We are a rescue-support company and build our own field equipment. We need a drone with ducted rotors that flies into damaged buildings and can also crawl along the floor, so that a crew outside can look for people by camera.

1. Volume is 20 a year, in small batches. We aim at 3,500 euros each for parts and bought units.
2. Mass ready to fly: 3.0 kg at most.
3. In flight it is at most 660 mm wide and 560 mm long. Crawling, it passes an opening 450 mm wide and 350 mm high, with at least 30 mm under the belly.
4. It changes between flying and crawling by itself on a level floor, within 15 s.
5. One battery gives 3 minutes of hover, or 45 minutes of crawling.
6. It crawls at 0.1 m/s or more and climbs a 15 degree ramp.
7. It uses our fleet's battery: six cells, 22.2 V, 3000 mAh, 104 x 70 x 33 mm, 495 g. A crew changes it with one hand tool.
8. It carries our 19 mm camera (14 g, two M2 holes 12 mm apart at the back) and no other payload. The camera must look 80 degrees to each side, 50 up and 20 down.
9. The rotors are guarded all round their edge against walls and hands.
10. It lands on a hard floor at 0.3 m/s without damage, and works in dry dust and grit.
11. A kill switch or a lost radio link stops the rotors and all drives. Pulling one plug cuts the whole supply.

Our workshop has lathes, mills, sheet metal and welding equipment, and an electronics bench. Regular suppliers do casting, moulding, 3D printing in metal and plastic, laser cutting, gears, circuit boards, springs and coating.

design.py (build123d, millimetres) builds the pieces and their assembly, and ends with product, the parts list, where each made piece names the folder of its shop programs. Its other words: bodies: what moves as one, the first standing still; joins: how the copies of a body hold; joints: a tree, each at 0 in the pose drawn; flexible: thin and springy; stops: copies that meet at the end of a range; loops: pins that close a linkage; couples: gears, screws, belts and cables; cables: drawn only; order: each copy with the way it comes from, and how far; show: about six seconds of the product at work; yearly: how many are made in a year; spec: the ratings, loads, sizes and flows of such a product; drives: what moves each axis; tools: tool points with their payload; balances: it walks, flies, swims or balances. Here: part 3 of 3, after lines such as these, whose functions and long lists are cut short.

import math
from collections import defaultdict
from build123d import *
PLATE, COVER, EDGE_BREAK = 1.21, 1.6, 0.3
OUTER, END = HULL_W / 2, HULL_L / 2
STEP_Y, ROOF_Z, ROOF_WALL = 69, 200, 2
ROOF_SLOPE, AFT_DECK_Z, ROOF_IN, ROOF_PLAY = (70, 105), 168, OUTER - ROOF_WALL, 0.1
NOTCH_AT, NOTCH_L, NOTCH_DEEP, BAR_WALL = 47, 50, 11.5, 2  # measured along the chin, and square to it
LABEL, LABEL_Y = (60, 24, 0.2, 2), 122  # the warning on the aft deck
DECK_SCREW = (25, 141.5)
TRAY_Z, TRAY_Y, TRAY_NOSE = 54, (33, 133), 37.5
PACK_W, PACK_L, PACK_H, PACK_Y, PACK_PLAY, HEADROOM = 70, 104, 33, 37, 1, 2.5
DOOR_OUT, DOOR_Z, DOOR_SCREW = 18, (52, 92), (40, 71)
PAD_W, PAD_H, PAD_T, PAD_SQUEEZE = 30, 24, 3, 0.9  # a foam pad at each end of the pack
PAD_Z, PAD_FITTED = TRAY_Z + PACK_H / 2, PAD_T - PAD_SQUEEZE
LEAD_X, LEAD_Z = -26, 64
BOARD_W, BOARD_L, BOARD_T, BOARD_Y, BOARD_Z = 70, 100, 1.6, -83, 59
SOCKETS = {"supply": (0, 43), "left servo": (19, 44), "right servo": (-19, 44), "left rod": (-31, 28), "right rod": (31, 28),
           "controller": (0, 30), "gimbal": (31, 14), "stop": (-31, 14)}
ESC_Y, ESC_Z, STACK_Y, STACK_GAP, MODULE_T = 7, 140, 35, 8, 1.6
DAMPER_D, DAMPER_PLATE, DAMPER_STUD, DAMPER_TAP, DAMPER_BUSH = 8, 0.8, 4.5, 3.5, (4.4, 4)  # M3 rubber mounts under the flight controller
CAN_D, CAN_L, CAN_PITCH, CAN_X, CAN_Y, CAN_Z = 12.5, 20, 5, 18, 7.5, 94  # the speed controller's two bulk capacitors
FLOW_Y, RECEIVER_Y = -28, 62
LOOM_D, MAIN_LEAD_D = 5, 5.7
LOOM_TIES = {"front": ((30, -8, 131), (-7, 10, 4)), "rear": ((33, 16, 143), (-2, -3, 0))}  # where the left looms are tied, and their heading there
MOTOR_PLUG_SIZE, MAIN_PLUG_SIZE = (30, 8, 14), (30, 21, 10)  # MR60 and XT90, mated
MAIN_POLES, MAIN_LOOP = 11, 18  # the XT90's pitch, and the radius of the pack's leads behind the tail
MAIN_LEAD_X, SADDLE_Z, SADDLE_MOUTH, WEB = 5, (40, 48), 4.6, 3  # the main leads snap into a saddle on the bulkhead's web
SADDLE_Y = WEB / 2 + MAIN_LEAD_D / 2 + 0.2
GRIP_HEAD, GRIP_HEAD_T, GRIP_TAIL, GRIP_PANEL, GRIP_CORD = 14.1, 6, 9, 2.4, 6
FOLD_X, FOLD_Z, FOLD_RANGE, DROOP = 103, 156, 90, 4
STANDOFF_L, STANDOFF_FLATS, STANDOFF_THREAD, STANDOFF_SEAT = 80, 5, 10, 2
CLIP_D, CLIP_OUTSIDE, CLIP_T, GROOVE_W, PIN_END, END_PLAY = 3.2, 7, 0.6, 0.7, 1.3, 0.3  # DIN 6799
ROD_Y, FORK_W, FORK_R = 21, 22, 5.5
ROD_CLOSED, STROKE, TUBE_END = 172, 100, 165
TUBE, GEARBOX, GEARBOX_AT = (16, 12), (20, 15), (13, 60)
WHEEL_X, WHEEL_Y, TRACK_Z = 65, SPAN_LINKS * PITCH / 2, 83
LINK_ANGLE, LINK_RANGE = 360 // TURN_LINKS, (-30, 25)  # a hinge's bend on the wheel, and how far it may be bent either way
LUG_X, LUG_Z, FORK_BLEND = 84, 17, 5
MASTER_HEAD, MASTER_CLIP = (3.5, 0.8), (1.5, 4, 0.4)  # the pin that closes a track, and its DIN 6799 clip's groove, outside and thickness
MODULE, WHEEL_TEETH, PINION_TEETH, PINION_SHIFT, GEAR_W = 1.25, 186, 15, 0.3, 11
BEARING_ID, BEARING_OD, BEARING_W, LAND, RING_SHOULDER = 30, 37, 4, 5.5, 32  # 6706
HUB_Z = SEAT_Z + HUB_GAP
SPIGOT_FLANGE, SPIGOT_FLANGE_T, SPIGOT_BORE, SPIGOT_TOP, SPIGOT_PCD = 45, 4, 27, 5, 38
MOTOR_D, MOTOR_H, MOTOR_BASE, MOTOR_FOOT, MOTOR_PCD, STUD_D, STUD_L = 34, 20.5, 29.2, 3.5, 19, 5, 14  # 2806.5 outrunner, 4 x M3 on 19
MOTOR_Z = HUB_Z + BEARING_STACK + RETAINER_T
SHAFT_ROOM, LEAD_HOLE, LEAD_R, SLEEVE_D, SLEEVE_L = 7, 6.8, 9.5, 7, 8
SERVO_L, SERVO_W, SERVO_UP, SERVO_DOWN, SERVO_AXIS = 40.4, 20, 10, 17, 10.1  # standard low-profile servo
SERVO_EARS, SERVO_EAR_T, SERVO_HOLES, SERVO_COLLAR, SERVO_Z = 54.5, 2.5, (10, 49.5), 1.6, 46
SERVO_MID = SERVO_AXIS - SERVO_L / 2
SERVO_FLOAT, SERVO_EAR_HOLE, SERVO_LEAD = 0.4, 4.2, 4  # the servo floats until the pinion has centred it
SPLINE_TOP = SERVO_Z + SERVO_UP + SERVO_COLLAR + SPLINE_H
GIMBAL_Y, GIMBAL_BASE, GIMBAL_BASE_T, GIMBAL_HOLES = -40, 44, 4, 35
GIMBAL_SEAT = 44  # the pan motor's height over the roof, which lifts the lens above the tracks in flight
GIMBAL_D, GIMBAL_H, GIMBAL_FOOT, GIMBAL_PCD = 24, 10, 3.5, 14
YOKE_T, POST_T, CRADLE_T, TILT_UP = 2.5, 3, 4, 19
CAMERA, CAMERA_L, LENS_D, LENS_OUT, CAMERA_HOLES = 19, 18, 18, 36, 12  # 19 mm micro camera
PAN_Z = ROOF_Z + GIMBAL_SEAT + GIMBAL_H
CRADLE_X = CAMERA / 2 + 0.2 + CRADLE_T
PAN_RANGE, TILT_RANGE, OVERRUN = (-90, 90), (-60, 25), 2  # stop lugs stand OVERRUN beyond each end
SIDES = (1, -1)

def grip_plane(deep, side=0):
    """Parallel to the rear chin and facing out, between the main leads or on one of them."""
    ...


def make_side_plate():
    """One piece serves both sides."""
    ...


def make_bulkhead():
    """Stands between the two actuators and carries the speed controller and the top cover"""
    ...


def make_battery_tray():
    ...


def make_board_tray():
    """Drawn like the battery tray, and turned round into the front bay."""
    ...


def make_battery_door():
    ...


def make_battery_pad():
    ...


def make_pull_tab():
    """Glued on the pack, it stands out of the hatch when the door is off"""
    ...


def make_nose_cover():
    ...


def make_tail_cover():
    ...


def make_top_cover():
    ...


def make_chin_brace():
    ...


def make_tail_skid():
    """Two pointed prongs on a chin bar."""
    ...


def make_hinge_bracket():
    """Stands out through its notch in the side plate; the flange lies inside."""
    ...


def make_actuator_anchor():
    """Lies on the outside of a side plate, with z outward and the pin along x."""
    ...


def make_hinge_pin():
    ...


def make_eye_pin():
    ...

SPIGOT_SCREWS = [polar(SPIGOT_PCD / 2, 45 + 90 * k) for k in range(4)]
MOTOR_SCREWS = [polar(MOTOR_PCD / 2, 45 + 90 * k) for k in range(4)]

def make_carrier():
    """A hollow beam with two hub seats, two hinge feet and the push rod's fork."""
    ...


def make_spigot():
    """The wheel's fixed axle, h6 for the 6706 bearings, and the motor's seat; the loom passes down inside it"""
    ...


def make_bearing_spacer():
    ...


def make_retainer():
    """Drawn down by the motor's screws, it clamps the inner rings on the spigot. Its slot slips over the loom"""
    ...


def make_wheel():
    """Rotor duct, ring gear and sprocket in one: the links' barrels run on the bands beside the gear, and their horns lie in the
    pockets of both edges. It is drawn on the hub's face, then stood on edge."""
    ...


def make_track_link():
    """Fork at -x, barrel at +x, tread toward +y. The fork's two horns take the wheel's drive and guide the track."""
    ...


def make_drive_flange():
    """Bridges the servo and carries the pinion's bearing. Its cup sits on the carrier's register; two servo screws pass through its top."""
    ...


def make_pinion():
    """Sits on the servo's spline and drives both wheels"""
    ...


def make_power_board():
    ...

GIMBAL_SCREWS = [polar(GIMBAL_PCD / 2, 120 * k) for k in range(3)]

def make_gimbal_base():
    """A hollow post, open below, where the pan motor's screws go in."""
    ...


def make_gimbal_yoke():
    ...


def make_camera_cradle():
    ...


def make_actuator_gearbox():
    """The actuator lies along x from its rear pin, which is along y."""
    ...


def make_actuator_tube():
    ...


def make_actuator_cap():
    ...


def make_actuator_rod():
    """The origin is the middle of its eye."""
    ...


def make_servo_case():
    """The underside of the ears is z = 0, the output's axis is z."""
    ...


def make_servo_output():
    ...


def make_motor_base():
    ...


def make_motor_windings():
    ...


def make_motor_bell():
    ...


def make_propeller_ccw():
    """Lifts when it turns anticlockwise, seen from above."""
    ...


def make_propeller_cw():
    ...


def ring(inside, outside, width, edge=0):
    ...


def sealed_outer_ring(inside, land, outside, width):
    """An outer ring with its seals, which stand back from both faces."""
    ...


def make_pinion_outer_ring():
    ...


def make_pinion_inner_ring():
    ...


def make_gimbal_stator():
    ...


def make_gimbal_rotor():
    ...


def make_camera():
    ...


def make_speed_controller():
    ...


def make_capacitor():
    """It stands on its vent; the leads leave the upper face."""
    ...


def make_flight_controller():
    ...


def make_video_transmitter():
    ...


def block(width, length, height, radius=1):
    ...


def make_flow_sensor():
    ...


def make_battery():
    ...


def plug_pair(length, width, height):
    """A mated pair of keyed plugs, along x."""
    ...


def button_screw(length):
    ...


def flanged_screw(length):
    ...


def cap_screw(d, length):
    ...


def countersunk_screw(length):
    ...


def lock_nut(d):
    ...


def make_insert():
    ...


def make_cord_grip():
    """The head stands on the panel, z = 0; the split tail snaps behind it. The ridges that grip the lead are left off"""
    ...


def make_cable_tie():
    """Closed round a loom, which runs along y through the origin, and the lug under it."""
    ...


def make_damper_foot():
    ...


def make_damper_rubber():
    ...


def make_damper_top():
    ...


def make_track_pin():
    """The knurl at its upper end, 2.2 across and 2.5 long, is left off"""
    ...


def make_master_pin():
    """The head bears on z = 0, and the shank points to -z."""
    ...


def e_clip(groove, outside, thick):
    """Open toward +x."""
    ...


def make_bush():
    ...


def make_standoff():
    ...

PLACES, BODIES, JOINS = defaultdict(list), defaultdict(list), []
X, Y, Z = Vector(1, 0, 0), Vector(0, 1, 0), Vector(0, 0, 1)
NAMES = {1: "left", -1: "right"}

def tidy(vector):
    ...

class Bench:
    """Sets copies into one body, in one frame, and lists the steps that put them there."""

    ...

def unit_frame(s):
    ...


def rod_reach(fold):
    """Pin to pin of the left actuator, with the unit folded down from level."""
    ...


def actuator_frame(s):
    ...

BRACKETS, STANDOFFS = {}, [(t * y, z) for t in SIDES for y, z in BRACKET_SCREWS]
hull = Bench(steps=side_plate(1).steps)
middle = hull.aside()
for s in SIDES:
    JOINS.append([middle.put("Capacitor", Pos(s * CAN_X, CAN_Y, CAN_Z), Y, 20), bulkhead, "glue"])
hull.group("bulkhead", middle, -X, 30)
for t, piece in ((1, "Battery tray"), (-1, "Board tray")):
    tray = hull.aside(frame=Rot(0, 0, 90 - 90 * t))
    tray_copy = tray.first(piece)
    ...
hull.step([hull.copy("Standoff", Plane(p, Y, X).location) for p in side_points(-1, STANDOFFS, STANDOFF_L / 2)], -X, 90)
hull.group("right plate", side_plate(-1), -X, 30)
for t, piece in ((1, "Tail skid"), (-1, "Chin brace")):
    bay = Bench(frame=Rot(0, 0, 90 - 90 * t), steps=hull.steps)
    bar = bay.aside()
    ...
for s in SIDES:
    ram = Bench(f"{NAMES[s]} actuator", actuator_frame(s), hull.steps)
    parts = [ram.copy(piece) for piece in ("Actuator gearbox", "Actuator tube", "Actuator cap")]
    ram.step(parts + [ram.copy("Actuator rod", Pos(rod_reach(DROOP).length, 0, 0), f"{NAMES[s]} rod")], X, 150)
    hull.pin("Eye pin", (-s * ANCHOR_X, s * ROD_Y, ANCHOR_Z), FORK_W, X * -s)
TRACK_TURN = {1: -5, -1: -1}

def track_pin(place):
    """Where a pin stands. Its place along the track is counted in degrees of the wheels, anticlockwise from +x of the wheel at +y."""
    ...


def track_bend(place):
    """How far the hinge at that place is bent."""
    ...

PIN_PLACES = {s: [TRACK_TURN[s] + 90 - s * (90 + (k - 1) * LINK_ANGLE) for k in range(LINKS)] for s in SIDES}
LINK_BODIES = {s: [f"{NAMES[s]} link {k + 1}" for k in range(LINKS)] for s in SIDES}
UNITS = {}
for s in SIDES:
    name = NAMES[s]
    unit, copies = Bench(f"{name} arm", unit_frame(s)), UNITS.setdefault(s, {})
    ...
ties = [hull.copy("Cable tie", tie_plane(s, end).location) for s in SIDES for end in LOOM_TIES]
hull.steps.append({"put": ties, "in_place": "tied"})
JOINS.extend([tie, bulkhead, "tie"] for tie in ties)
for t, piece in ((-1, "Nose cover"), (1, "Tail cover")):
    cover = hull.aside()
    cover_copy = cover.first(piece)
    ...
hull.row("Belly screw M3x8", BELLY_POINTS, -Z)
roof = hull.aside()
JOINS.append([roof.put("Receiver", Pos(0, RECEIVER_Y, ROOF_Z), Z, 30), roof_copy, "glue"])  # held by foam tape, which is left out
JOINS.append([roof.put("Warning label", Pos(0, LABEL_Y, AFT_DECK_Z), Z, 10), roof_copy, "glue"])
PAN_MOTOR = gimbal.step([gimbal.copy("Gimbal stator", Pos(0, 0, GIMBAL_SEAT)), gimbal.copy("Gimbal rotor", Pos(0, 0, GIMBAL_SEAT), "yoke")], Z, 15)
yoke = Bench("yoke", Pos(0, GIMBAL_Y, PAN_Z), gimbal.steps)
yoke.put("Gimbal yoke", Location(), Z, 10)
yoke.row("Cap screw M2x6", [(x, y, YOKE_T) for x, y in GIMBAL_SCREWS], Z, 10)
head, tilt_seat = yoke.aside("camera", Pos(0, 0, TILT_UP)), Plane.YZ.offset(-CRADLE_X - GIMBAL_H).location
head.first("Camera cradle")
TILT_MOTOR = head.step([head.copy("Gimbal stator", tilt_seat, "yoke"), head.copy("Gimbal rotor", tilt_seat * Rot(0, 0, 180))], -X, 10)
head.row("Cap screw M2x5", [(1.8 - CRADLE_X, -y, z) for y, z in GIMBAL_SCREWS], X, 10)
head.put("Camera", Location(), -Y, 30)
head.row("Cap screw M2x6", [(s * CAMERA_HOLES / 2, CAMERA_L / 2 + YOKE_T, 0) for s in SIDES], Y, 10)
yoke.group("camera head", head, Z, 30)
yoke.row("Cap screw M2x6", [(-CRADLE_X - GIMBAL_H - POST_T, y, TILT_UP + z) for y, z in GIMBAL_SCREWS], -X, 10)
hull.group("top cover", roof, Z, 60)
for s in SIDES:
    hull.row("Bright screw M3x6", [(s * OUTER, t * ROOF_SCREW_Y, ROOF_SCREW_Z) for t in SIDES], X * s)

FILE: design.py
hull.row("Screw M3x10", [(s * DECK_SCREW[0], DECK_SCREW[1], AFT_DECK_Z) for s in SIDES], Z)

pack = hull.aside()
pack_copy = pack.first("Battery", Pos(0, PACK_Y, TRAY_Z))
JOINS.append([pack.put("Pull tab", Pos(0, PACK_Y + PACK_L, TRAY_Z + PACK_H), Z, 10), pack_copy, "glue"])
hull.group("pack", pack, Y, 130)
door = hull.aside()
door_copy = door.first("Battery door")
JOINS.append([door.put("Battery pad", Plane((0, PACK_Y + PACK_L - PAD_SQUEEZE, PAD_Z), X, Y).location, -Y, 10), door_copy, "glue"])
hull.group("battery door", door, Y, 30)
hull.row("Bright screw M3x8", [(s * DOOR_SCREW[0], END + 2.4, DOOR_SCREW[1]) for s in SIDES], Y)

MOTOR_PLUG_L, MAIN_PLUG_L = MOTOR_PLUG_SIZE[0], MAIN_PLUG_SIZE[0]
FRONT_PLUG, REAR_PLUG = Vector(52, -53, 122), Vector(116, 62, 114)  # the left side's motor plugs
MAIN_PLUG, BALANCE_PLUG = Location((-43, 184, 17), -25), Location((-50, 173, 46), (0, 35, 0))
for s in SIDES:
    hull.put("Motor plug", Location((s * FRONT_PLUG.X, FRONT_PLUG.Y, FRONT_PLUG.Z), 90), X * s, 30)
    hull.put("Motor plug", Location((s * REAR_PLUG.X, REAR_PLUG.Y, REAR_PLUG.Z)), -Z, 40, f"{NAMES[s]} arm")
hull.put("Main plug", MAIN_PLUG, Y, 40)
hull.put("Balance plug", BALANCE_PLUG, Y, 40)


# ================================================================ Cables
BLACK_LEAD, RED_LEAD, ORANGE_LEAD, WHITE_LEAD = "black rubber", "#c0281e plastic", "#e07820 plastic", "white plastic"


def cable(d, finish, *stops):
    """Each stop is a point on the hull, or (body, point, heading); a heading left out follows the neighbours."""
    stops = [stop if isinstance(stop[0], str) else ("hull", stop, None) for stop in stops]
    points = [Vector(*stop[1]) for stop in stops]
    through = []
    for k, (body, _, heading) in enumerate(stops):
        legs = [(b - a).normalized() for a, b in zip(points[max(k - 1, 0):], points[max(k - 1, 0) + 1:k + 2])]
        way = Vector(*heading) if heading is not None else sum(legs[1:], legs[0])
        through.append([body, tidy(points[k]), tidy(way.normalized())])
    return {"d": d, "finish": finish, "through": through}


def on(bench, point, heading=None):
    return bench.body, bench.point(*point), None if heading is None else bench.way(*heading)


def socket(name):
    return on(hull, (SOCKETS[name][0], SOCKETS[name][1] + BOARD_Y, BOARD_Z + BOARD_T), -Z)


# Rails and what hangs on them:
#   22.2 V, 115 A peak   pack (180 A; nothing in this path can cut out) -> XT90 -> speed controller (10 AWG, 4 x 45 A) -> four looms of 3 x 18 AWG
#                        with MR60 plugs -> rotor motors: 11 A each in the hover; at open throttle 23 A (14100 rpm), on a full pack 28 A (15600 rpm)
#                        two 1000 uF capacitors on the speed controller's battery pads take its ripple
#   22.2 V, 5 A          speed controller's pads -> XT30 on the power board, 7 A fuse
#   12 V A, 5 A          power board U101 -> right track servo (2 A, serial bus) and H-bridge U3 -> left fold actuator (limited to 1 A): 3 A at peak
#   12 V B, 5 A          power board U201 -> left track servo, H-bridge U4 -> right fold actuator, gimbal motors (0.25 A each, serial bus): 3.5 A at peak
#   5 V, 3 A             power board U301 -> flight controller -> receiver, flow sensor, video transmitter, camera
# Stop: the receiver's switched output has a lead of its own to the power board, and both 12 V converters run only while it is high. The radio's
# kill switch, a lost link or a broken lead cuts them without the flight controller. The same switch disarms the rotors, and the speed
# controller stops them if the flight controller falls silent. The XT90 cuts the whole supply.
cables = []
FC_Z, VTX_Z, ESC_TOP = ROOF_Z + STACK_GAP + MODULE_T + 2, ROOF_Z + 2 * (STACK_GAP + MODULE_T) + 1.5, ESC_Y + MODULE_T + 1
for s in SIDES:
    arm, ram = Bench(f"{NAMES[s]} arm", unit_frame(s)), Bench(f"{NAMES[s]} actuator", actuator_frame(s))
    side = lambda x, y, z, heading=None: ("hull", (s * x, y, z), heading and (s * heading[0], *heading[1:]))
    swung = lambda *stop: (arm.body, *side(*stop)[1:])

    def from_motor(y):
        """Down through the sleeve, and through the inner half of the seat's bore."""
        return [on(arm, (WHEEL_X - inward, y, z), -Z) for inward, z in ((LEAD_R, MOTOR_Z + 2), (LEAD_R, MOTOR_Z - SLEEVE_L), (LEAD_R - 3, 40))]

    front, rear = -s * WHEEL_Y, s * WHEEL_Y
    tied = {end: side(*point, heading) for end, (point, heading) in LOOM_TIES.items()}
    x, y, z = FRONT_PLUG
    if s > 0:
        past_hinge = [on(arm, (WHEEL_X - 13, front - 2, 23)), on(arm, (34, front - 7, 11)), side(92, -138, 156), side(64, -134, 146)]
    else:
        past_hinge = [on(arm, (WHEEL_X - 16, front + 4, 18)), side(112, -138, 153), side(80, -135, 140)]
    cables += [cable(LOOM_D, BLACK_LEAD, *from_motor(front), *past_hinge, side(60, -112, 137), side(55, -89, 133), side(x, y - MOTOR_PLUG_L / 2, z, (0, 1, 0))),
               cable(LOOM_D, BLACK_LEAD, side(x, y + MOTOR_PLUG_L / 2, z, (0, 1, 0)), side(44, -22, 125), tied["front"], side(25, 2, 135), side(20, ESC_TOP, 137))]
    x, y, z = REAR_PLUG
    cables += [cable(LOOM_D, BLACK_LEAD, *from_motor(rear), on(arm, (WHEEL_X - 2, rear - s * 20, 10)), swung(159, 84, 129), swung(x + MOTOR_PLUG_L / 2, y, z, (-1, 0, 0))),
               cable(LOOM_D, BLACK_LEAD, swung(x - MOTOR_PLUG_L / 2, y, z, (-1, 0, 0)), swung(83, 56, 120), side(46, 49, 145, (-3, -2, 0)), tied["rear"], side(20, ESC_TOP, 143, (-1, 0, 0)))]
    turned = lambda x, y, z: (s * x, s * y, z)
    inside = [(24, -30, 104)] if s > 0 else [(-29, 8, 110), (-22, -14, 106), (-19, -36, 90)]
    cables.append(cable(SERVO_LEAD, BLACK_LEAD, on(arm, (WHEEL_X, SERVO_MID - SERVO_L / 2, SERVO_Z - SERVO_DOWN + 3), -Y), on(arm, (WHEEL_X - 11, -48, 21)),
                        turned(134, -42, 154), turned(120, -38, 122), turned(98, -35, 101), turned(70, -33, 101), turned(45, -26, 116), *inside, socket(f"{NAMES[s]} servo")))
    over = [(-33, 8, 90), (-30, -16, 102), (-31, -48, 94)] if s > 0 else [(27, -28, 82), (30, -46, 85)]
    cables.append(cable(3, BLACK_LEAD, on(ram, (GEARBOX_AT[0] + 14, 0, GEARBOX[0] / 2), Z), *over, socket(f"{NAMES[s]} rod")))

main, balance = Bench(frame=MAIN_PLUG), Bench(frame=BALANCE_PLUG)
for k, colour in ((-1, RED_LEAD), (1, BLACK_LEAD)):
    x, grip, pole, end = LEAD_X + 3 * k, Bench(frame=grip_plane(NOTCH_DEEP - BAR_WALL, k).location), k * MAIN_POLES / 2, MAIN_PLUG_L / 2
    cables += [cable(MAIN_LEAD_D, colour, on(hull, (x, PACK_Y + PACK_L, LEAD_Z), Y), on(hull, (x, END + DOOR_OUT - 2, LEAD_Z), Y),
                     on(main, (-end - 2, pole, 2 * MAIN_LOOP), (-4, 0, -1)), on(main, (-end - MAIN_LOOP, pole, MAIN_LOOP), -Z), on(main, (-end, pole, 0), X)),
               cable(MAIN_LEAD_D, colour, on(main, (end, pole, 0), X), (6 * k - 14, 156 + 2 * k, 11), (11 * k - 15, 120, 4), (14 * k - 14, 97, 7),
                     on(grip, (0, 0, GRIP_HEAD_T), -Z), on(grip, (0, 0, -GRIP_TAIL), -Z), on(hull, (13 * k - 12, 55, 45), (0.1 - 0.1 * k, -1, 0)),
                     on(hull, (6 * k - 2, 23, 21), (0.15 - 0.1 * k, -1, 0)), *[on(hull, (k * MAIN_LEAD_X, SADDLE_Y, z), Z) for z in SADDLE_Z],
                     on(hull, (k * MAIN_LEAD_X, ESC_TOP - 1, ESC_Z - 22), Z)),
               cable(2, colour, on(hull, (10 * k, ESC_TOP - 1, ESC_Z - 22), -Z), (9 * k, -1, 105), (0, -20, 100 + 2 * k), (-2.5 * k, -37, 85),
                     on(hull, (SOCKETS["supply"][0] - 2.5 * k, SOCKETS["supply"][1] + BOARD_Y, BOARD_Z + BOARD_T), -Z))]
    for s in SIDES:  # the capacitors' leads: plus to the pad on the rear face, minus to the one on the front face
        y, face = CAN_Y - k * CAN_PITCH / 2, ESC_Y + (1 - k) * MODULE_T / 2
        cables.append(cable(1.2, colour, on(hull, (s * CAN_X, y, CAN_Z + CAN_L), Z), on(hull, (s * (CAN_X - 5.5), y, CAN_Z + CAN_L + 5.5), X * -s),
                            on(hull, (k * MAIN_LEAD_X + s, face, ESC_Z - 20), (-s, k / 2, 0))))
pan, head = Bench("yoke", Pos(0, GIMBAL_Y, PAN_Z)), Bench("camera", Pos(0, GIMBAL_Y, PAN_Z + TILT_UP))
cables += [
    cable(2.5, WHITE_LEAD, on(hull, (LEAD_X, PACK_Y + PACK_L, LEAD_Z + 8), Y), on(hull, (LEAD_X, END + DOOR_OUT, LEAD_Z + 8), Y), (-18, 180, 64), (-18, 180, 48), (-29, 175, 39),
          on(balance, (9, 0, 2), -X)),
    cable(3.5, BLACK_LEAD, on(hull, (18.5, STACK_Y + 4, FC_Z), X), (31, STACK_Y + 2, ROOF_Z - 1), (28, 18, 181), (22, -8, 175), (10, -48, 152), (2, -56, 112), socket("controller")),
    cable(2.5, RED_LEAD, on(hull, (-18.5, STACK_Y + 6, FC_Z), -X), (-30, STACK_Y + 6, ROOF_Z - 1), (-18, 26, 178), on(hull, (0, ESC_TOP, ESC_Z + 18), -Z)),
    cable(2, ORANGE_LEAD, on(hull, (-18.5, STACK_Y - 2, FC_Z), -X), (-30, STACK_Y - 3, ROOF_Z - 1), (-25, 14, 180), (-16, -7, 166), (-14, -8, 120), (-6, -8, 40),
          on(hull, (0, FLOW_Y, COVER + 6), -Z)),
    cable(2, BLACK_LEAD, on(hull, (0, STACK_Y + 18.5, FC_Z), Y), (5, RECEIVER_Y, FC_Z), on(hull, (8, RECEIVER_Y + 3, ROOF_Z + 4), -Z)),
    cable(3, BLACK_LEAD, on(pan, (-CRADLE_X - GIMBAL_H + 2, GIMBAL_D / 2, TILT_UP), Y), (-28, -6, 272), (-27, 4, 261), (-18, 5, 251), (-5, -6, 247),
          on(hull, (-6, GIMBAL_Y + 10.4, ROOF_Z + GIMBAL_SEAT + 2), -Y)),  # the tilt motor's lead, with slack for the whole pan
    cable(3, BLACK_LEAD, on(hull, (10.4, GIMBAL_Y + 6, ROOF_Z + GIMBAL_SEAT + 2), (2, 1, 0)), (29, -14, 246), (31, 2, 228), (32, 18, 208), (33, 25, 191), (30, 6, 178), (29, -44, 160),
          (31, -80, 120), socket("gimbal")),
    cable(2, WHITE_LEAD, on(hull, (-11, RECEIVER_Y, ROOF_Z + 2), -X), (-27, 58, 206), (-33, 47, 199), (-34, 32, 183), (-31, 6, 176), (-29, -44, 160), (-31, -80, 120), socket("stop")),
    cable(2, BLACK_LEAD, on(hull, (-8, RECEIVER_Y, ROOF_Z + 4), Z), (-14, RECEIVER_Y + 6, 236)),  # the receiver's aerial
    cable(3, BLACK_LEAD, on(hull, (0, STACK_Y + 16, VTX_Z + 2.5), Z), (0, STACK_Y + 22, 252)),  # the transmitter's aerial
]

for k, colour in ((-1, RED_LEAD), (0, BLACK_LEAD), (1, ORANGE_LEAD)):  # 5 V, ground and video
    y = STACK_Y + 1.4 * k
    cables += [cable(1.2, colour, on(hull, (-18.5, y - 7, FC_Z), -X), (-31, y - 6, 224), (-24, y - 2, 238), on(hull, (-15, y, VTX_Z + 1.5), -Z)),
               cable(1.2, colour, on(head, (1.4 * k, CAMERA_L / 2, 8.7), Y), (1.4 * k - 10, -12, 286), (1.4 * k - 26, 4, 283), (1.4 * k - 23, 13, 258), (1.4 * k - 22, 9, 226),
                     (1.4 * k - 4, 6, 214), on(hull, (1.4 * k, STACK_Y - 19, FC_Z), Y))]

if __name__ == "__main__":
    def copies(piece, shape):
        return [place * shape for place in PLACES[piece]]

    assembly = Compound(children=[
        *copies("Side plate", make_side_plate()),  # Side plate
        *copies("Bulkhead", make_bulkhead()),  # Bulkhead
        *copies("Battery tray", make_battery_tray()),  # Battery tray
        *copies("Board tray", make_board_tray()),  # Board tray
        *copies("Battery door", make_battery_door()),  # Battery door
        *copies("Battery pad", make_battery_pad()),  # Battery pad
        *copies("Pull tab", make_pull_tab()),  # Pull tab
        *copies("Nose cover", make_nose_cover()),  # Nose cover
        *copies("Tail cover", make_tail_cover()),  # Tail cover
        *copies("Top cover", make_top_cover()),  # Top cover
        *copies("Chin brace", make_chin_brace()),  # Chin brace
        *copies("Tail skid", make_tail_skid()),  # Tail skid
        *copies("Hinge bracket", make_hinge_bracket()),  # Hinge bracket
        *copies("Actuator anchor", make_actuator_anchor()),  # Actuator anchor
        *copies("Hinge pin", make_hinge_pin()),  # Hinge pin
        *copies("Eye pin", make_eye_pin()),  # Eye pin
        *copies("Carrier", make_carrier()),  # Carrier
        *copies("Spigot", make_spigot()),  # Spigot
        *copies("Bearing spacer", make_bearing_spacer()),  # Bearing spacer
        *copies("Retainer", make_retainer()),  # Retainer
        *copies("Wheel", make_wheel()),  # Wheel
        *copies("Track link", make_track_link()),  # Track link
        *copies("Drive flange", make_drive_flange()),  # Drive flange
        *copies("Pinion", make_pinion()),  # Pinion
        *copies("Power board", make_power_board()),  # Power board
        *copies("Gimbal base", make_gimbal_base()),  # Gimbal base
        *copies("Gimbal yoke", make_gimbal_yoke()),  # Gimbal yoke
        *copies("Camera cradle", make_camera_cradle()),  # Camera cradle
        *copies("Actuator gearbox", make_actuator_gearbox()),  # Actuator gearbox
        *copies("Actuator tube", make_actuator_tube()),  # Actuator tube
        *copies("Actuator cap", make_actuator_cap()),  # Actuator cap
        *copies("Actuator rod", make_actuator_rod()),  # Actuator rod
        *copies("Servo case", make_servo_case()),  # Servo case
        *copies("Servo output", make_servo_output()),  # Servo output
        *copies("Motor base", make_motor_base()),  # Motor base
        *copies("Motor windings", make_motor_windings()),  # Motor windings
        *copies("Motor bell", make_motor_bell()),  # Motor bell
        *copies("Propeller CCW", make_propeller_ccw()),  # Propeller CCW
        *copies("Propeller CW", make_propeller_cw()),  # Propeller CW
        *copies("Gimbal stator", make_gimbal_stator()),  # Gimbal stator
        *copies("Gimbal rotor", make_gimbal_rotor()),  # Gimbal rotor
        *copies("Camera", make_camera()),  # Camera
        *copies("Speed controller", make_speed_controller()),  # Speed controller
        *copies("Capacitor", make_capacitor()),  # Capacitor
        *copies("Flight controller", make_flight_controller()),  # Flight controller
        *copies("Video transmitter", make_video_transmitter()),  # Video transmitter
        *copies("Flow sensor", make_flow_sensor()),  # Flow sensor
        *copies("Battery", make_battery()),  # Battery
        *copies("Standoff", make_standoff()),  # Standoff
        *copies("Bush", make_bush()),  # Bush
        *copies("Cord grip", make_cord_grip()),  # Cord grip
        *copies("Cable tie", make_cable_tie()),  # Cable tie
        *copies("Damper foot", make_damper_foot()),  # Damper foot
        *copies("Damper rubber", make_damper_rubber()),  # Damper rubber
        *copies("Damper top", make_damper_top()),  # Damper top
        *copies("Lead sleeve", ring(LOOM_D, SLEEVE_D, SLEEVE_L)),  # Lead sleeve
        *copies("Track pin", make_track_pin()),  # Track pin
        *copies("Master pin", make_master_pin()),  # Master pin
        *copies("Master clip", e_clip(*MASTER_CLIP)),  # Master clip
        *copies("Clip", e_clip(CLIP_D, CLIP_OUTSIDE, CLIP_T)),  # Clip
        *copies("Insert", make_insert()),  # Insert
        *copies("Wheel bearing outer ring", sealed_outer_ring(32.5, 34.8, BEARING_OD, BEARING_W)),  # Wheel bearing outer ring
        *copies("Wheel bearing inner ring", ring(BEARING_ID, 32.4, BEARING_W, 0.2)),  # Wheel bearing inner ring
        *copies("Pinion bearing outer ring", make_pinion_outer_ring()),  # Pinion bearing outer ring
        *copies("Pinion bearing inner ring", make_pinion_inner_ring()),  # Pinion bearing inner ring
        *copies("Receiver", block(22, 12, 4)),  # Receiver
        *copies("Warning label", block(*LABEL)),  # Warning label
        *copies("Motor plug", plug_pair(*MOTOR_PLUG_SIZE)),  # Motor plug
        *copies("Main plug", plug_pair(*MAIN_PLUG_SIZE)),  # Main plug
        *copies("Balance plug", block(18, 8, 4, 0.5)),  # Balance plug
        *copies("Stack spacer", ring(3.2, 6, STACK_GAP)),  # Stack spacer
        *copies("Lock nut M3", lock_nut(3)),  # Lock nut M3
        *copies("Lock nut M5", lock_nut(5)),  # Lock nut M5
        *copies("Screw M3x6", button_screw(6)),  # Screw M3x6
        *copies("Screw M3x10", button_screw(10)),  # Screw M3x10
        *copies("Screw M3x12", button_screw(12)),  # Screw M3x12
        *copies("Screw M3x14", button_screw(14)),  # Screw M3x14
        *copies("Screw M3x16", button_screw(16)),  # Screw M3x16
        *copies("Bright screw M3x6", button_screw(6)),  # Bright screw M3x6
        *copies("Bright screw M3x8", button_screw(8)),  # Bright screw M3x8
        *copies("Bright screw M3x10", button_screw(10)),  # Bright screw M3x10
        *copies("Flanged screw M3x8", flanged_screw(8)),  # Flanged screw M3x8
        *copies("Belly screw M3x8", countersunk_screw(8)),  # Belly screw M3x8
        *copies("Cap screw M2x5", cap_screw(2, 5)),  # Cap screw M2x5
        *copies("Cap screw M2x6", cap_screw(2, 6)),  # Cap screw M2x6
        *copies("Cap screw M3x10", cap_screw(3, 10)),  # Cap screw M3x10
        *copies("Cap screw M3x20", cap_screw(3, 20)),  # Cap screw M3x20
    ])


def made(folder, material, finish):
    return {"folder": folder, "material": material, "finish": finish}


def bought(name, material, finish, grams, *threads):
    return {"bought": name, "material": material, "finish": finish, "grams": grams, **({"threads": list(threads)} if threads else {})}


def thread(d, start, end, male=False):
    return {"male": male, "d": d, "pitch": {2: 0.4, 3: 0.5, 5: 0.8}[d], "from": list(start), "to": list(end)}


def hinge(name, on, moves, at, axis, **more):
    return {"name": name, "type": "hinge", "on": on, "moves": moves, "at": tidy(at), "axis": tidy(axis), **more}


joints, drives, couples, loops, stops = [], [], [], [], []
ROD_OUT, ROD_IN = (round(rod_reach(fold).length - rod_reach(DROOP).length, 2) for fold in (0, FOLD_RANGE))
RAM_ANGLES = [math.degrees(math.atan2(reach.Z, reach.X)) for reach in map(rod_reach, range(FOLD_RANGE + 1))]
SWING = [math.floor(RAM_ANGLES[DROOP] - max(RAM_ANGLES)), math.ceil(RAM_ANGLES[DROOP] - min(RAM_ANGLES))]
for s in SIDES:
    name, unit, ram, parts = NAMES[s], Bench(frame=unit_frame(s)), Bench(frame=actuator_frame(s)), UNITS[s]
    number, arm = 1 if s > 0 else 2, f"{name} arm"
    joints += [hinge(f"{name} fold", "hull", arm, unit.point(0, 0, 0), Y * s, range=[-DROOP, FOLD_RANGE - DROOP]),
               hinge(f"{name} swing", "hull", f"{name} actuator", ram.point(0, 0, 0), Y * s, range=SWING),
               {"name": f"{name} push rod", "type": "slide", "on": f"{name} actuator", "moves": f"{name} rod", "at": ram.point(TUBE_END, 0, 0),
                "axis": ram.way(X), "range": [ROD_IN, ROD_OUT]},
               hinge(f"{name} track", arm, f"{name} pinion", unit.point(WHEEL_X, 0, TRACK_Z), unit.way(Z))]
    loops.append({"between": [f"{name} rod", arm], "at": unit.point(LUG_X, ROD_Y, LUG_Z), "axis": [0, 1, 0]})
    stops.append({"joint": f"{name} fold", "at": -DROOP, "between": [parts["carrier"], BRACKETS[s][0]]})
    drives += [{"joint": f"{name} push rod", "by": [f"Actuator tube-{number}", f"Actuator rod-{number}"], "rated": 100, "peak": 150, "speed": 8, "brake": True},
               {"joint": f"{name} track", "by": parts["servo"], "rated": 0.4, "peak": 1.2, "speed": 780}]
    for t in SIDES:
        corner, centre = parts[t]["corner"], unit.point(WHEEL_X, t * WHEEL_Y, HUB_Z + BEARING_W)
        joints += [hinge(f"{corner} wheel", arm, f"{corner} wheel", centre, unit.way(Z)),
                   hinge(f"{corner} rotor", arm, f"{corner} rotor", unit.point(WHEEL_X, t * WHEEL_Y, MOTOR_Z + MOTOR_H / 2), unit.way(Z * t))]
        couples.append({"follows": f"{corner} wheel", "drive": f"{name} track", "ratio": -PINION_TEETH / WHEEL_TEETH, "between": [parts[t]["wheel"], parts["pinion"]]})
        drives.append({"joint": f"{corner} rotor", "by": parts[t]["motor"], "rated": 0.18, "peak": 0.28, "speed": 90000})
    # Each link hangs on the one before it. The first turns about its wheel's axis, as it does while it lies in that wheel's pockets
    links = LINK_BODIES[s]
    joints.append(hinge(links[0], arm, links[0], unit.point(WHEEL_X, WHEEL_Y, TRACK_Z), unit.way(Z)))
    couples.append({"follows": links[0], "drive": f"{parts[1]['corner']} wheel", "ratio": 1, "between": [parts["link"], parts[1]["wheel"]]})
    for before, link, place in zip(links, links[1:], PIN_PLACES[s][1:]):
        joints.append(hinge(link, before, link, unit.point(*track_pin(place)), unit.way(Z * -s), limp=True, range=[end - track_bend(place) for end in LINK_RANGE]))
    loops.append({"between": [links[-1], links[0]], "at": unit.point(*track_pin(PIN_PLACES[s][0])), "axis": unit.way(Z)})
joints += [hinge("camera pan", "hull", "yoke", (0, GIMBAL_Y, PAN_Z - GIMBAL_H / 2), Z, range=list(PAN_RANGE)),
           hinge("camera tilt", "yoke", "camera", (-CRADLE_X - GIMBAL_H / 2, GIMBAL_Y, PAN_Z + TILT_UP), X, range=list(TILT_RANGE))]
stops += [{"joint": joint, "at": end + math.copysign(OVERRUN, end), "between": between} for joint, ends, between in
          (("camera pan", PAN_RANGE, ["Gimbal yoke-1", "Gimbal base-1"]), ("camera tilt", TILT_RANGE, ["Camera cradle-1", "Gimbal yoke-1"])) for end in ends]
drives += [{"joint": joint, "by": by, "rated": 0.006, "peak": 0.01, "speed": 180} for joint, by in (("camera pan", PAN_MOTOR), ("camera tilt", TILT_MOTOR))]
ROTORS = [UNITS[s][t]["corner"] + " rotor" for s in SIDES for t in SIDES]


def crawl(travel, seconds):
    """Steps that drive both tracks ahead by travel degrees of the wheels. A step ends wherever a pin runs onto a wheel."""
    ends = sorted({0, travel, *(end for s in SIDES for end in range((LINK_ANGLE // 2 - s * TRACK_TURN[s]) % LINK_ANGLE, travel, LINK_ANGLE))})
    steps = []
    for start, end in zip(ends, ends[1:]):
        move = {f"{NAMES[s]} track": round(-s * end * WHEEL_TEETH / PINION_TEETH, 3) for s in SIDES}
        for s in SIDES:
            for link, place in zip(LINK_BODIES[s][1:], PIN_PLACES[s][1:]):
                if track_bend(place + s * end) != track_bend(place + s * start):
                    move[link] = track_bend(place + s * end) - track_bend(place)
        steps.append({"move": move, "seconds": round(seconds * (end - start) / travel, 3), "steady": True})
    return steps


ACTUATOR = f"micro linear actuator 12 V 5 W, 150 N, 8 mm/s, stroke {STROKE}, {ROD_CLOSED} closed, self-locking, with limit switches and potentiometer"
SERVO = "low-profile serial bus servo 12 V 2 A, turns on and on, metal gears, magnetic encoder, 1.2 N m, 130 rpm"
MOTOR = "brushless outrunner motor 2806.5, 870 KV, 6S, 30 A for 10 s, shaft 5, 4 x M3 on 19"
GIMBAL_MOTOR = "brushless gimbal servo motor 24 x 10 with driver and encoder, 12 V 3 W, 0.01 N m"
WHEEL_BEARING = "sealed ball bearing 6706-2RS, 30 x 37 x 4"
DAMPER = f"rubber buffer mount {DAMPER_D} x {STACK_GAP} M3, stud {DAMPER_STUD} mm and tapped hole, 30 N/mm"
BLACK, BRIGHT = "blackened steel", "stainless steel"

product = {
    "name": "Ducted-rotor air-ground rescue robot",
    "yearly": 20,
    "pieces": {
        "Side plate": made("side_plate", "aluminium 7075-T6", "#26224f paint"),
        "Bulkhead": made("bulkhead", "PA12", "black plastic"),
        "Battery tray": made("battery_tray", "PA12", "white plastic"),
        "Board tray": made("board_tray", "PA12", "white plastic"),
        "Battery door": made("battery_door", "PA12", "white plastic"),
        "Battery pad": made("battery_pad", "foam", "black foam"),
        "Pull tab": made("pull_tab", "PET", "clear"),
        "Nose cover": made("nose_cover", "PA12", "#1565c8 paint"),
        "Tail cover": made("tail_cover", "PA12", "#1565c8 paint"),
        "Top cover": made("top_cover", "PA12", "#26282c plastic"),
        "Chin brace": made("chin_brace", "PA12", "black plastic"),
        "Tail skid": made("tail_skid", "PA12", "black plastic"),
        "Hinge bracket": made("hinge_bracket", "PA12", "white plastic"),
        "Actuator anchor": made("actuator_anchor", "PA12", "white plastic"),
        "Hinge pin": made("hinge_pin", "stainless steel 303", "stainless steel"),
        "Eye pin": made("eye_pin", "stainless steel 303", "stainless steel"),
        "Carrier": made("carrier", "PA12", "#2c2e33 plastic"),
        "Spigot": {**made("spigot", "aluminium 6061-T6", "aluminium"), "threads": [thread(3, (x, y, 0), (x, y, SPIGOT_FLANGE_T)) for x, y in SPIGOT_SCREWS]},
        "Bearing spacer": made("bearing_spacer", "aluminium 6061-T6", "aluminium"),
        "Retainer": made("retainer", "aluminium 6061-T6", "aluminium"),
        "Wheel": made("wheel", "PA12", "#efede4 plastic"),
        "Track link": made("track_link", "PA12", "#26282c plastic"),
        "Drive flange": made("drive_flange", "aluminium 6061-T6", "aluminium"),
        "Pinion": made("pinion", "aluminium 7075-T6", "aluminium"),
        "Power board": made("power_board", "FR4", "green"),
        "Gimbal base": made("gimbal_base", "PA12", "black plastic"),
        "Gimbal yoke": made("gimbal_yoke", "PA12", "black plastic"),
        "Camera cradle": made("camera_cradle", "PA12", "black plastic"),
        "Actuator gearbox": bought(ACTUATOR, "PA6-GF30 and steel", "black plastic", 38),
        "Actuator tube": bought(ACTUATOR, "aluminium", "aluminium", 28),
        "Actuator cap": bought(ACTUATOR, "acetal", "black plastic", 0.5),
        "Actuator rod": bought(ACTUATOR, "aluminium", "chrome", 14),
        "Servo case": bought(SERVO, "aluminium and steel", "black anodised", 48),
        "Servo output": bought(SERVO, "steel", "steel", 2, thread(3, (0, 0, SPLINE_TOP - SERVO_Z), (0, 0, SPLINE_TOP - SERVO_Z - 6))),
        "Motor base": bought(MOTOR, "aluminium 7075", "black anodised", 6.6, *[thread(3, (x, y, 0), (x, y, MOTOR_FOOT)) for x, y in MOTOR_SCREWS]),
        "Motor windings": bought(MOTOR, "copper on silicon steel", "copper", 19.7),
        "Motor bell": bought(MOTOR, "aluminium and steel", "black anodised", 20.7, thread(5, (0, 0, MOTOR_H), (0, 0, MOTOR_H + STUD_L), True)),
        "Propeller CCW": bought("three-blade propeller 8 x 4, anticlockwise, bore 5", "PC", "black plastic", 9),
        "Propeller CW": bought("three-blade propeller 8 x 4, clockwise, bore 5", "PC", "black plastic", 9),
        "Wheel bearing outer ring": bought(WHEEL_BEARING, "bearing steel", "ground steel", 4.9),
        "Wheel bearing inner ring": bought(WHEEL_BEARING, "bearing steel", "ground steel", 3.4),
        "Pinion bearing outer ring": {"bought": "BEARING 6800"},
        "Pinion bearing inner ring": {"bought": "BEARING 6800"},
        "Gimbal stator": bought(GIMBAL_MOTOR, "aluminium and copper", "black anodised", 9, *[thread(2, (x, y, 0), (x, y, GIMBAL_FOOT)) for x, y in GIMBAL_SCREWS]),
        "Gimbal rotor": bought(GIMBAL_MOTOR, "aluminium and steel", "grey anodised", 7, *[thread(2, (x, y, GIMBAL_H), (x, y, GIMBAL_H - 4.5)) for x, y in GIMBAL_SCREWS]),
        "Camera": bought("micro video camera 19 mm with lens, 5 V 1 W", "aluminium and glass", "black plastic", 14,
                         *[thread(2, (s * CAMERA_HOLES / 2, CAMERA_L / 2, 0), (s * CAMERA_HOLES / 2, CAMERA_L / 2 - 4.5, 0)) for s in SIDES]),
        "Speed controller": bought("four-in-one brushless speed controller 6S, 4 x 45 A, with current sensor", "FR4", "black plastic", 20),
        "Capacitor": bought("low-ESR electrolytic capacitor 1000 uF 35 V, 18 milliohms, 12.5 x 20", "aluminium", "black plastic", 3.5),
        "Flight controller": bought("flight controller with inertial sensor and barometer, 5 V 1.5 W", "FR4", "#3b3320 plastic", 9),
        "Video transmitter": bought("video transmitter 5.8 GHz, 5 V 2 W", "FR4", "dark grey plastic", 10),
        "Receiver": bought("radio receiver 2.4 GHz with a serial and a switched output, 5 V 0.3 W", "FR4", "black plastic", 3),
        "Warning label": bought("printed self-adhesive polyester label 60 x 24, 'Keep hands off until the rotors stand still'", "PET", "#f2b200 plastic", 0.4),
        "Flow sensor": bought("optical flow and range sensor, 5 V 0.3 W", "FR4", "black plastic", 3),
        "Battery": bought("lithium polymer battery pack 6S, 22.2 V, 3000 mAh, 60 C, with thermistor, and a protection board on its charge and balance lead only",
                          "lithium polymer", "dark grey plastic", 495),
        "Motor plug": bought("MR60 three-pole plug and socket, 60 A", "PA6 and brass", "#e0a020 plastic", 7),
        "Main plug": bought("XT90 two-pole plug and socket, 90 A, 180 A peak", "PA6 and brass", "#e0a020 plastic", 15),
        "Balance plug": bought("JST-XH 7-pole balance plug", "PA6", "white plastic", 0.6),
        "Standoff": bought("hexagon aluminium standoff M3 x 80, 5 across flats", "aluminium", "aluminium", 4.3,
                           thread(3, (0, 0, 0), (0, 0, STANDOFF_THREAD)), thread(3, (0, 0, STANDOFF_L), (0, 0, STANDOFF_L - STANDOFF_THREAD))),
        "Stack spacer": bought("aluminium round spacer M3 x 8, plain, outside 6", "aluminium", "black anodised", 0.45),
        "Bush": bought("flanged plain bush 4 x 5.5 x 6, flange 9.5, plastic", "filled pa6 with solid lubricant", "dark grey plastic", 0.15),
        "Cord grip": bought("strain relief bushing, hole 11.1 x 10, round cord 6", "pa6", "black plastic", 1.17),
        "Cable tie": {**bought("cable tie 2.5 x 100, nylon, 80 N", "pa66", "black plastic", 0.3), "flexible": True},
        "Damper foot": bought(DAMPER, "zinc steel", "zinc steel", 0.55, thread(3, (0, 0, 0), (0, 0, -DAMPER_STUD), True)),
        "Damper rubber": bought(DAMPER, "rubber, 55 shore a", "black rubber", 0.35),
        "Damper top": bought(DAMPER, "zinc steel", "zinc steel", 0.5, thread(3, (0, 0, STACK_GAP), (0, 0, STACK_GAP - DAMPER_TAP))),
        "Lead sleeve": bought("silicone cable sleeve 5 x 7, 8 long", "silicone", "black rubber", 0.2),
        "Track pin": bought("knurled hinge pin 2 x 26, knurl at one end", "stainless steel", "stainless steel", 0.64),
        "Master pin": bought("headed hinge pin 2 x 28 with clip groove", "stainless steel", "stainless steel", 0.75),
        "Master clip": {"bought": "DIN6799 1.5"},
        "Clip": {"bought": "DIN6799 3.2"},
        "Insert": {"bought": "INSERT M3x4"},
        "Lock nut M3": {"bought": "ISO10511 M3"},
        "Lock nut M5": {"bought": "ISO7040 M5"},
        **{f"Screw M3x{n}": {"bought": f"ISO7380 M3x{n}", "finish": BLACK} for n in (6, 10, 12, 14, 16)},
        **{f"Bright screw M3x{n}": {"bought": f"ISO7380 M3x{n}", "finish": BRIGHT} for n in (6, 8, 10)},
        "Flanged screw M3x8": bought("flanged button head screw M3 x 8, ISO 7380-2", "steel", BLACK, 0.6, thread(3, (0, 0, 0), (0, 0, -8), True)),
        "Belly screw M3x8": {"bought": "ISO10642 M3x8", "finish": BLACK},
        **{f"Cap screw {size}": {"bought": f"ISO4762 {size}", "finish": BLACK} for size in ("M2x5", "M2x6", "M3x10", "M3x20")},
    },
    "bodies": dict(BODIES),
    "joins": JOINS,
    "joints": joints,
    "loops": loops,
    "stops": stops,
    "couples": couples,
    "drives": drives,
    "balances": True,
    "tools": [{"on": "Camera-1", "at": [0, GIMBAL_Y - LENS_OUT, PAN_Z + TILT_UP], "payload_kg": 0}],
    "cables": cables,
    "order": hull.steps,
    "show": [
        {"move": {**{rotor: 1440 for rotor in ROTORS}, "camera pan": 50, "camera tilt": 20}, "seconds": 1.5, "steady": True},
        {"move": {"left push rod": ROD_IN, "right push rod": ROD_IN, "camera pan": 0, "camera tilt": -30}, "seconds": 1.5},
        *crawl(8 * LINK_ANGLE, 2),
        {"move": {"left push rod": 0, "right push rod": 0, "camera tilt": 0}, "seconds": 1.5},
    ],
    "spec": {"grams": 3000, "volts": 22.2,
             "loads": [{"on": UNITS[s][t]["motor"][0], "newtons": 22, "way": [0, 0, 1]} for s in SIDES for t in SIDES],  # the motors' greatest thrust
             "work": [{"drive": "left push rod", "by": "motor", "out": "left fold", "travel": FOLD_RANGE, "newtons": 3000, "rated": 150}]},
}
